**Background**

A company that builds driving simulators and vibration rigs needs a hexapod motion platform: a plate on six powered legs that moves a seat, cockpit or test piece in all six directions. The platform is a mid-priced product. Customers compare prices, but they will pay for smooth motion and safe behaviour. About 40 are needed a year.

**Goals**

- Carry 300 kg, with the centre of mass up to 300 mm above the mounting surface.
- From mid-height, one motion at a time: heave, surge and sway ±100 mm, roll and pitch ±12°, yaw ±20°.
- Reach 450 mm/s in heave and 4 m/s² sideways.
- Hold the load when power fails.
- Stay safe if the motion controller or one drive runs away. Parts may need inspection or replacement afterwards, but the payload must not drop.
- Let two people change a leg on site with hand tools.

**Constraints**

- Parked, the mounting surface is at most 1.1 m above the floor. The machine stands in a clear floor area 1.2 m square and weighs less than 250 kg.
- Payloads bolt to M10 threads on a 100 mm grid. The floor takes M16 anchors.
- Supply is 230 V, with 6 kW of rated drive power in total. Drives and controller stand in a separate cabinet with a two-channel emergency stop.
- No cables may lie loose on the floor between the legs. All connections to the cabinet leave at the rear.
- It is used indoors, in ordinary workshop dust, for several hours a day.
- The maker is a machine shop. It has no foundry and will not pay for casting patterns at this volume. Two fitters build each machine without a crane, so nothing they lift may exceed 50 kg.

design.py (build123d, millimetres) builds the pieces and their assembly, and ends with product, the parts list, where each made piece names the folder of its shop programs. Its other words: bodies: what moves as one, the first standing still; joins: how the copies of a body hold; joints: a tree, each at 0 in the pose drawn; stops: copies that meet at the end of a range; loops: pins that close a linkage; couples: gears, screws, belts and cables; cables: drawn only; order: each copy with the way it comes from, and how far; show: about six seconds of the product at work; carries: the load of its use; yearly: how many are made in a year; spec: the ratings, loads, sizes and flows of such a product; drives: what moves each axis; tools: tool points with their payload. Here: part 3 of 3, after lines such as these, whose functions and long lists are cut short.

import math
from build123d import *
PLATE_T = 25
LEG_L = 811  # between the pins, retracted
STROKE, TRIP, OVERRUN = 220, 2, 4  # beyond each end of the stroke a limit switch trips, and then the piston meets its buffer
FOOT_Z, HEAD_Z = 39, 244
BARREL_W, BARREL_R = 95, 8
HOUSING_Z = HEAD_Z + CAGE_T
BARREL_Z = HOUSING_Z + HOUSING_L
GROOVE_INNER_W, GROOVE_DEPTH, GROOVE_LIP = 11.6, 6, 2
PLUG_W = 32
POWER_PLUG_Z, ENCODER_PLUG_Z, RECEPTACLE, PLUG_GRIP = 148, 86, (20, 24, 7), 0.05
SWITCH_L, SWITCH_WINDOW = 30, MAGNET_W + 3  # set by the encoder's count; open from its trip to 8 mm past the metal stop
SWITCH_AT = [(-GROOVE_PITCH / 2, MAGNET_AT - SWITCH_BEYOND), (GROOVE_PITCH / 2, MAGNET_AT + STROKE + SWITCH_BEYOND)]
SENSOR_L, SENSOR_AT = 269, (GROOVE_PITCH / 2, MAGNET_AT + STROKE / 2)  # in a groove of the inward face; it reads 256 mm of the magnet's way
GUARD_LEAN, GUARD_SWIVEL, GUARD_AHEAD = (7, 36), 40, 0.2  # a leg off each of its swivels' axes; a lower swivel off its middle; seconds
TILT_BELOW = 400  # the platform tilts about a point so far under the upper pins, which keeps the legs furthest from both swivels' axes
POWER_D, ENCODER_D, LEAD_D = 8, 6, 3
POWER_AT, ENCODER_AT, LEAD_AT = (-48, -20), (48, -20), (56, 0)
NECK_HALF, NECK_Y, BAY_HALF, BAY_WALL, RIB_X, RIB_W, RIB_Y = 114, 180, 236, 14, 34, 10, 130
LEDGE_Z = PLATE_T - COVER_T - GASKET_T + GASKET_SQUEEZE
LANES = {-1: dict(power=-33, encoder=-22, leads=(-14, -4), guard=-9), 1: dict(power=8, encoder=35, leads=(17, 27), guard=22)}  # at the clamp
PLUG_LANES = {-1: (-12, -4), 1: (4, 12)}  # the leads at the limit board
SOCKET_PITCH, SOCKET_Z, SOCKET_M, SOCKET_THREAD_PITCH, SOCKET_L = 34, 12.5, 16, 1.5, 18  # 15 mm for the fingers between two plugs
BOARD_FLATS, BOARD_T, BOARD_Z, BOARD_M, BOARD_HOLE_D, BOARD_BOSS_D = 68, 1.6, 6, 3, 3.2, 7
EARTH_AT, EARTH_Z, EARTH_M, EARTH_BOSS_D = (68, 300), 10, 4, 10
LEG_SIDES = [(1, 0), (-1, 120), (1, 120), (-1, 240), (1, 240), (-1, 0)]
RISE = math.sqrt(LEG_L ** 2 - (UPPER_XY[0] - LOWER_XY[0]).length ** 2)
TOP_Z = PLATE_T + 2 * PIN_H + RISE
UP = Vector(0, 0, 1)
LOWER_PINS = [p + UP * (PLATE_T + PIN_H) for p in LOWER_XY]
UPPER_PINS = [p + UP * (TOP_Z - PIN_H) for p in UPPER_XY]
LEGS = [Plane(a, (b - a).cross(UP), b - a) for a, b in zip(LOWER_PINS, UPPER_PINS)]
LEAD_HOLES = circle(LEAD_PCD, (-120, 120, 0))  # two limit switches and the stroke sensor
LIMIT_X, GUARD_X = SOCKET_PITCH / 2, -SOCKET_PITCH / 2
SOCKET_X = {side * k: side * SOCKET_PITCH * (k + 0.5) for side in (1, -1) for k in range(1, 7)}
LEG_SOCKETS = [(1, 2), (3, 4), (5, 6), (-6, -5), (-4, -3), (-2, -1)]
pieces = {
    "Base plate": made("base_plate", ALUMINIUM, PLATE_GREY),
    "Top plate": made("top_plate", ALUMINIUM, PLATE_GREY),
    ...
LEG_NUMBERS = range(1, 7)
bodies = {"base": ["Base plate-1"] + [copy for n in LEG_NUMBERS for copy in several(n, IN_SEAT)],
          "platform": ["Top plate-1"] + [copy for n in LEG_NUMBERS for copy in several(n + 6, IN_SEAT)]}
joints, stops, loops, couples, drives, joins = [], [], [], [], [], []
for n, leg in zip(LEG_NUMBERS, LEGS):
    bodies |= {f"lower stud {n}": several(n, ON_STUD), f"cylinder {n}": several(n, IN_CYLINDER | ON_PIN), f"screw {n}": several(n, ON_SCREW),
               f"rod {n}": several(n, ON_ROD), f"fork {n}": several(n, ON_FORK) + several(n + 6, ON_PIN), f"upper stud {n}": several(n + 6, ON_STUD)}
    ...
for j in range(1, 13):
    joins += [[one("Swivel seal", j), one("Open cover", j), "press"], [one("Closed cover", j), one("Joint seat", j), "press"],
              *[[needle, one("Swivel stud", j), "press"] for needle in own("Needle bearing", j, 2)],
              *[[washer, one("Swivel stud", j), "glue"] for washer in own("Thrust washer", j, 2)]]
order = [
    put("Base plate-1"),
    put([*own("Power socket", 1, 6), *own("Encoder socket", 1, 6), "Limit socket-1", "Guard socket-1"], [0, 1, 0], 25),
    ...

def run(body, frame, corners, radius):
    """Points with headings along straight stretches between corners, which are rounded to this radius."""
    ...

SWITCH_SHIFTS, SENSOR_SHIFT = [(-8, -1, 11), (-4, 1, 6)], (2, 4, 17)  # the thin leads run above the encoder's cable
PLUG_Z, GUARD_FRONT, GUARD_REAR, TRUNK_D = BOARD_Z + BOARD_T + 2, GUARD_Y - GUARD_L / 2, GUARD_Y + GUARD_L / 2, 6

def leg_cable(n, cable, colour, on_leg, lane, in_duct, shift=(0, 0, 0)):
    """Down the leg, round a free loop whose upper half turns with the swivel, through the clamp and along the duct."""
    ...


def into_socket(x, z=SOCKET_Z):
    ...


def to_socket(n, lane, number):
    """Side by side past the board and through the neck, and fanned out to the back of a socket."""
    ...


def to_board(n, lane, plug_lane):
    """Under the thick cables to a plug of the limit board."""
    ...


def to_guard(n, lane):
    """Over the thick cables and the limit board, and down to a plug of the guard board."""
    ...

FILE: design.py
# Supply. The cabinet with isolator, breakers, filter, contactor, six servo drives, braking resistors and controller stands apart and is left out.
#   motor rail: drive n, 230 V three-phase, 5.5 A rated and 16.5 A peak -> power socket n -> 8 mm cable 4 x 0.75 + 2 x 0.34 -> power plug -> motor n
#   brake rail: 24 V 0.7 A from drive n's brake output -> the same socket and cable -> brake n, which shuts without current
#   encoder rail: 5 V 0.2 A and serial data from drive n -> encoder socket n -> 6 mm cable, three shielded pairs -> encoder plug -> encoder n
#   switch rail: 24 V 0.1 A -> limit socket -> 14-core cable -> limit board, fused -> twelve 3 mm leads -> limit switches -> each drive's two overtravel inputs
#   guard rail: 24 V 0.5 A -> guard socket -> 7-core cable -> guard board, fused -> six 3 mm leads -> stroke sensors, which answer with 4 to 20 mA.
#          The board's two relays lie, by the same cable, in the two channels of the stop circuit. A pose outside the guard, a broken lead, a sensor out
#          of range, a stuck relay, a lost supply or the watchdog opens it. Only a key switch and slow jogging bring the platform back
#   earth: each power cable's fourth core earths its motor and leg; each power socket's shell and a wire to the earth screw earth the base, and its
#          screws in bare countersinks the duct cover. The top plate carries nothing live; a payload brings its own earth
#   stop: the cabinet's two-channel emergency stop slows all six drives, drops the brakes and opens the contactor; a drive at its limit switch stops
#         all six too. The legs and plates can crush, so the machine is anchored inside a fence whose gate lies in that circuit
cables = []
for n, (side, _), (power, encoder) in zip(LEG_NUMBERS, LEG_SIDES, LEG_SOCKETS):
    lanes, below = LANES[side], FOOT_Z - 2
    cables += [
        leg_cable(n, POWER_D, "#26282a rubber", [(-PLUG_W / 2, -49, POWER_PLUG_Z), (-45, -49, POWER_PLUG_Z), (-45, -49, 110), (*POWER_AT, 66), (*POWER_AT, below)],
                  lanes["power"], to_socket(n, lanes["power"], power)),
        leg_cable(n, ENCODER_D, "#26282a rubber", [(PLUG_W / 2, -45, 96), (45, -45, 96), (*ENCODER_AT, 62), (*ENCODER_AT, below)],
                  lanes["encoder"], to_socket(n, lanes["encoder"], encoder)),
    ]
    groove, face, corner = BARREL_W / 2 - GROOVE_DEPTH / 2, BARREL_W / 2 + LEAD_D / 2 + 0.5, BARREL_W / 2 + LEAD_D
    through = [[(LEAD_AT[0] + x, LEAD_AT[1] + y, z) for z in (HOUSING_Z + 10, below)] for x, y in LEAD_HOLES]
    for (y, z), lane, plug_lane, down_cage, shift in zip(SWITCH_AT, lanes["leads"], PLUG_LANES[side], through, SWITCH_SHIFTS):
        cables.append(leg_cable(n, LEAD_D, "#3a3c3e rubber", [(groove, y, z - SWITCH_L / 2), (groove, y, BARREL_Z + 30), (face, y, BARREL_Z + 8), (face, y, HOUSING_Z + 45),
                                                              *down_cage], lane, to_board(n, lane, plug_lane), shift))
    x, z = SENSOR_AT
    cables.append(leg_cable(n, LEAD_D, "#3a3c3e rubber", [(x, groove, z - SENSOR_L / 2), (x, groove, BARREL_Z + 30), (x, face, BARREL_Z + 8), (x, face, BARREL_Z - 8),
                                                          (corner, corner, HOUSING_Z + 45), *through[-1]], lanes["guard"], to_guard(n, lanes["guard"]), SENSOR_SHIFT))
trunk_x, trunk_z = RIB_X - (RIB_W + TRUNK_D + 1) / 2, LEDGE_Z - (TRUNK_D + 1) / 2  # the limit board's cable passes over the guard board, along a rib
cables += [
    {"d": TRUNK_D, "finish": "grey rubber", "through": run("base", Plane.XY, [
        (0, BOARD_FLATS / 2, PLUG_Z), (0, 60, PLUG_Z), (trunk_x, RIB_Y - 20, SOCKET_Z), (trunk_x, RIB_Y + 10, SOCKET_Z), (trunk_x, GUARD_FRONT - 15, trunk_z),
        (trunk_x, GUARD_REAR + 10, trunk_z), *into_socket(LIMIT_X)], 20)},
    {"d": TRUNK_D, "finish": "grey rubber", "through": run("base", Plane.XY, [(GUARD_X, GUARD_REAR, PLUG_Z), (GUARD_X, GUARD_REAR + 15, PLUG_Z), *into_socket(GUARD_X)], 20)},
    {"d": 3, "finish": "#7fb020 rubber", "through": run("base", Plane.XY, [(EARTH_AT[0], EARTH_AT[1] + 16, EARTH_Z + 2), (EARTH_AT[0], EARTH_AT[1] + 24, EARTH_Z + 2),
                                                                           *into_socket(SOCKET_X[1] + 5, SOCKET_Z + 2)], 10)},
]


LIFT = math.sqrt(RISE ** 2 + (LEG_L + STROKE / 2) ** 2 - LEG_L ** 2) - RISE  # from parked to mid-stroke


def pose(seconds, surge=0, sway=0, heave=0, roll=0, pitch=0, yaw=0):
    """The six leg strokes that put the platform in this pose, counted from its working height."""
    centre = UP * (UPPER_PINS[0].Z - TILT_BELOW)
    place = Pos(centre + Vector(sway, surge, LIFT + heave)) * Rot(pitch, roll, yaw) * Pos(-centre)
    legs = [(place * Pos(b)).position - a for a, b in zip(LOWER_PINS, UPPER_PINS)]
    assert all(GUARD_LEAN[0] < leg.get_angle(axis) < GUARD_LEAN[1] for leg in legs for axis in (UP, Plane(place).z_dir))
    assert all(leg.cross(UP).get_angle(parked.x_dir) < GUARD_SWIVEL for leg, parked in zip(legs, LEGS))
    return {"move": {f"leg {n}": round(leg.length - LEG_L, 1) for n, leg in zip(LEG_NUMBERS, legs)}, "seconds": seconds}


product = {
    "name": "Six-axis Stewart motion platform",
    "yearly": 40,
    "pieces": pieces,
    "bodies": bodies,
    "joins": joins,
    "joints": joints,
    "stops": stops,
    "loops": loops,
    "couples": couples,
    "drives": drives,
    "tools": [{"on": "Top plate-1", "at": [0, 0, TOP_Z + PLATE_T], "payload_kg": 300}],
    "cables": cables,
    "order": order,
    "show": [pose(1, heave=112), pose(0.9, roll=15), pose(0.8, pitch=15), pose(0.8, yaw=22), pose(0.8, surge=-120), pose(0.8, sway=120), pose(0.9, heave=-LIFT)],
    "carries": [{"on": ["Top plate-1"], "newtons": 3000}],
    "spec": {"grams": 190000, "size": [1000, None, 963], "volts": 230, "watts": 6000},
}
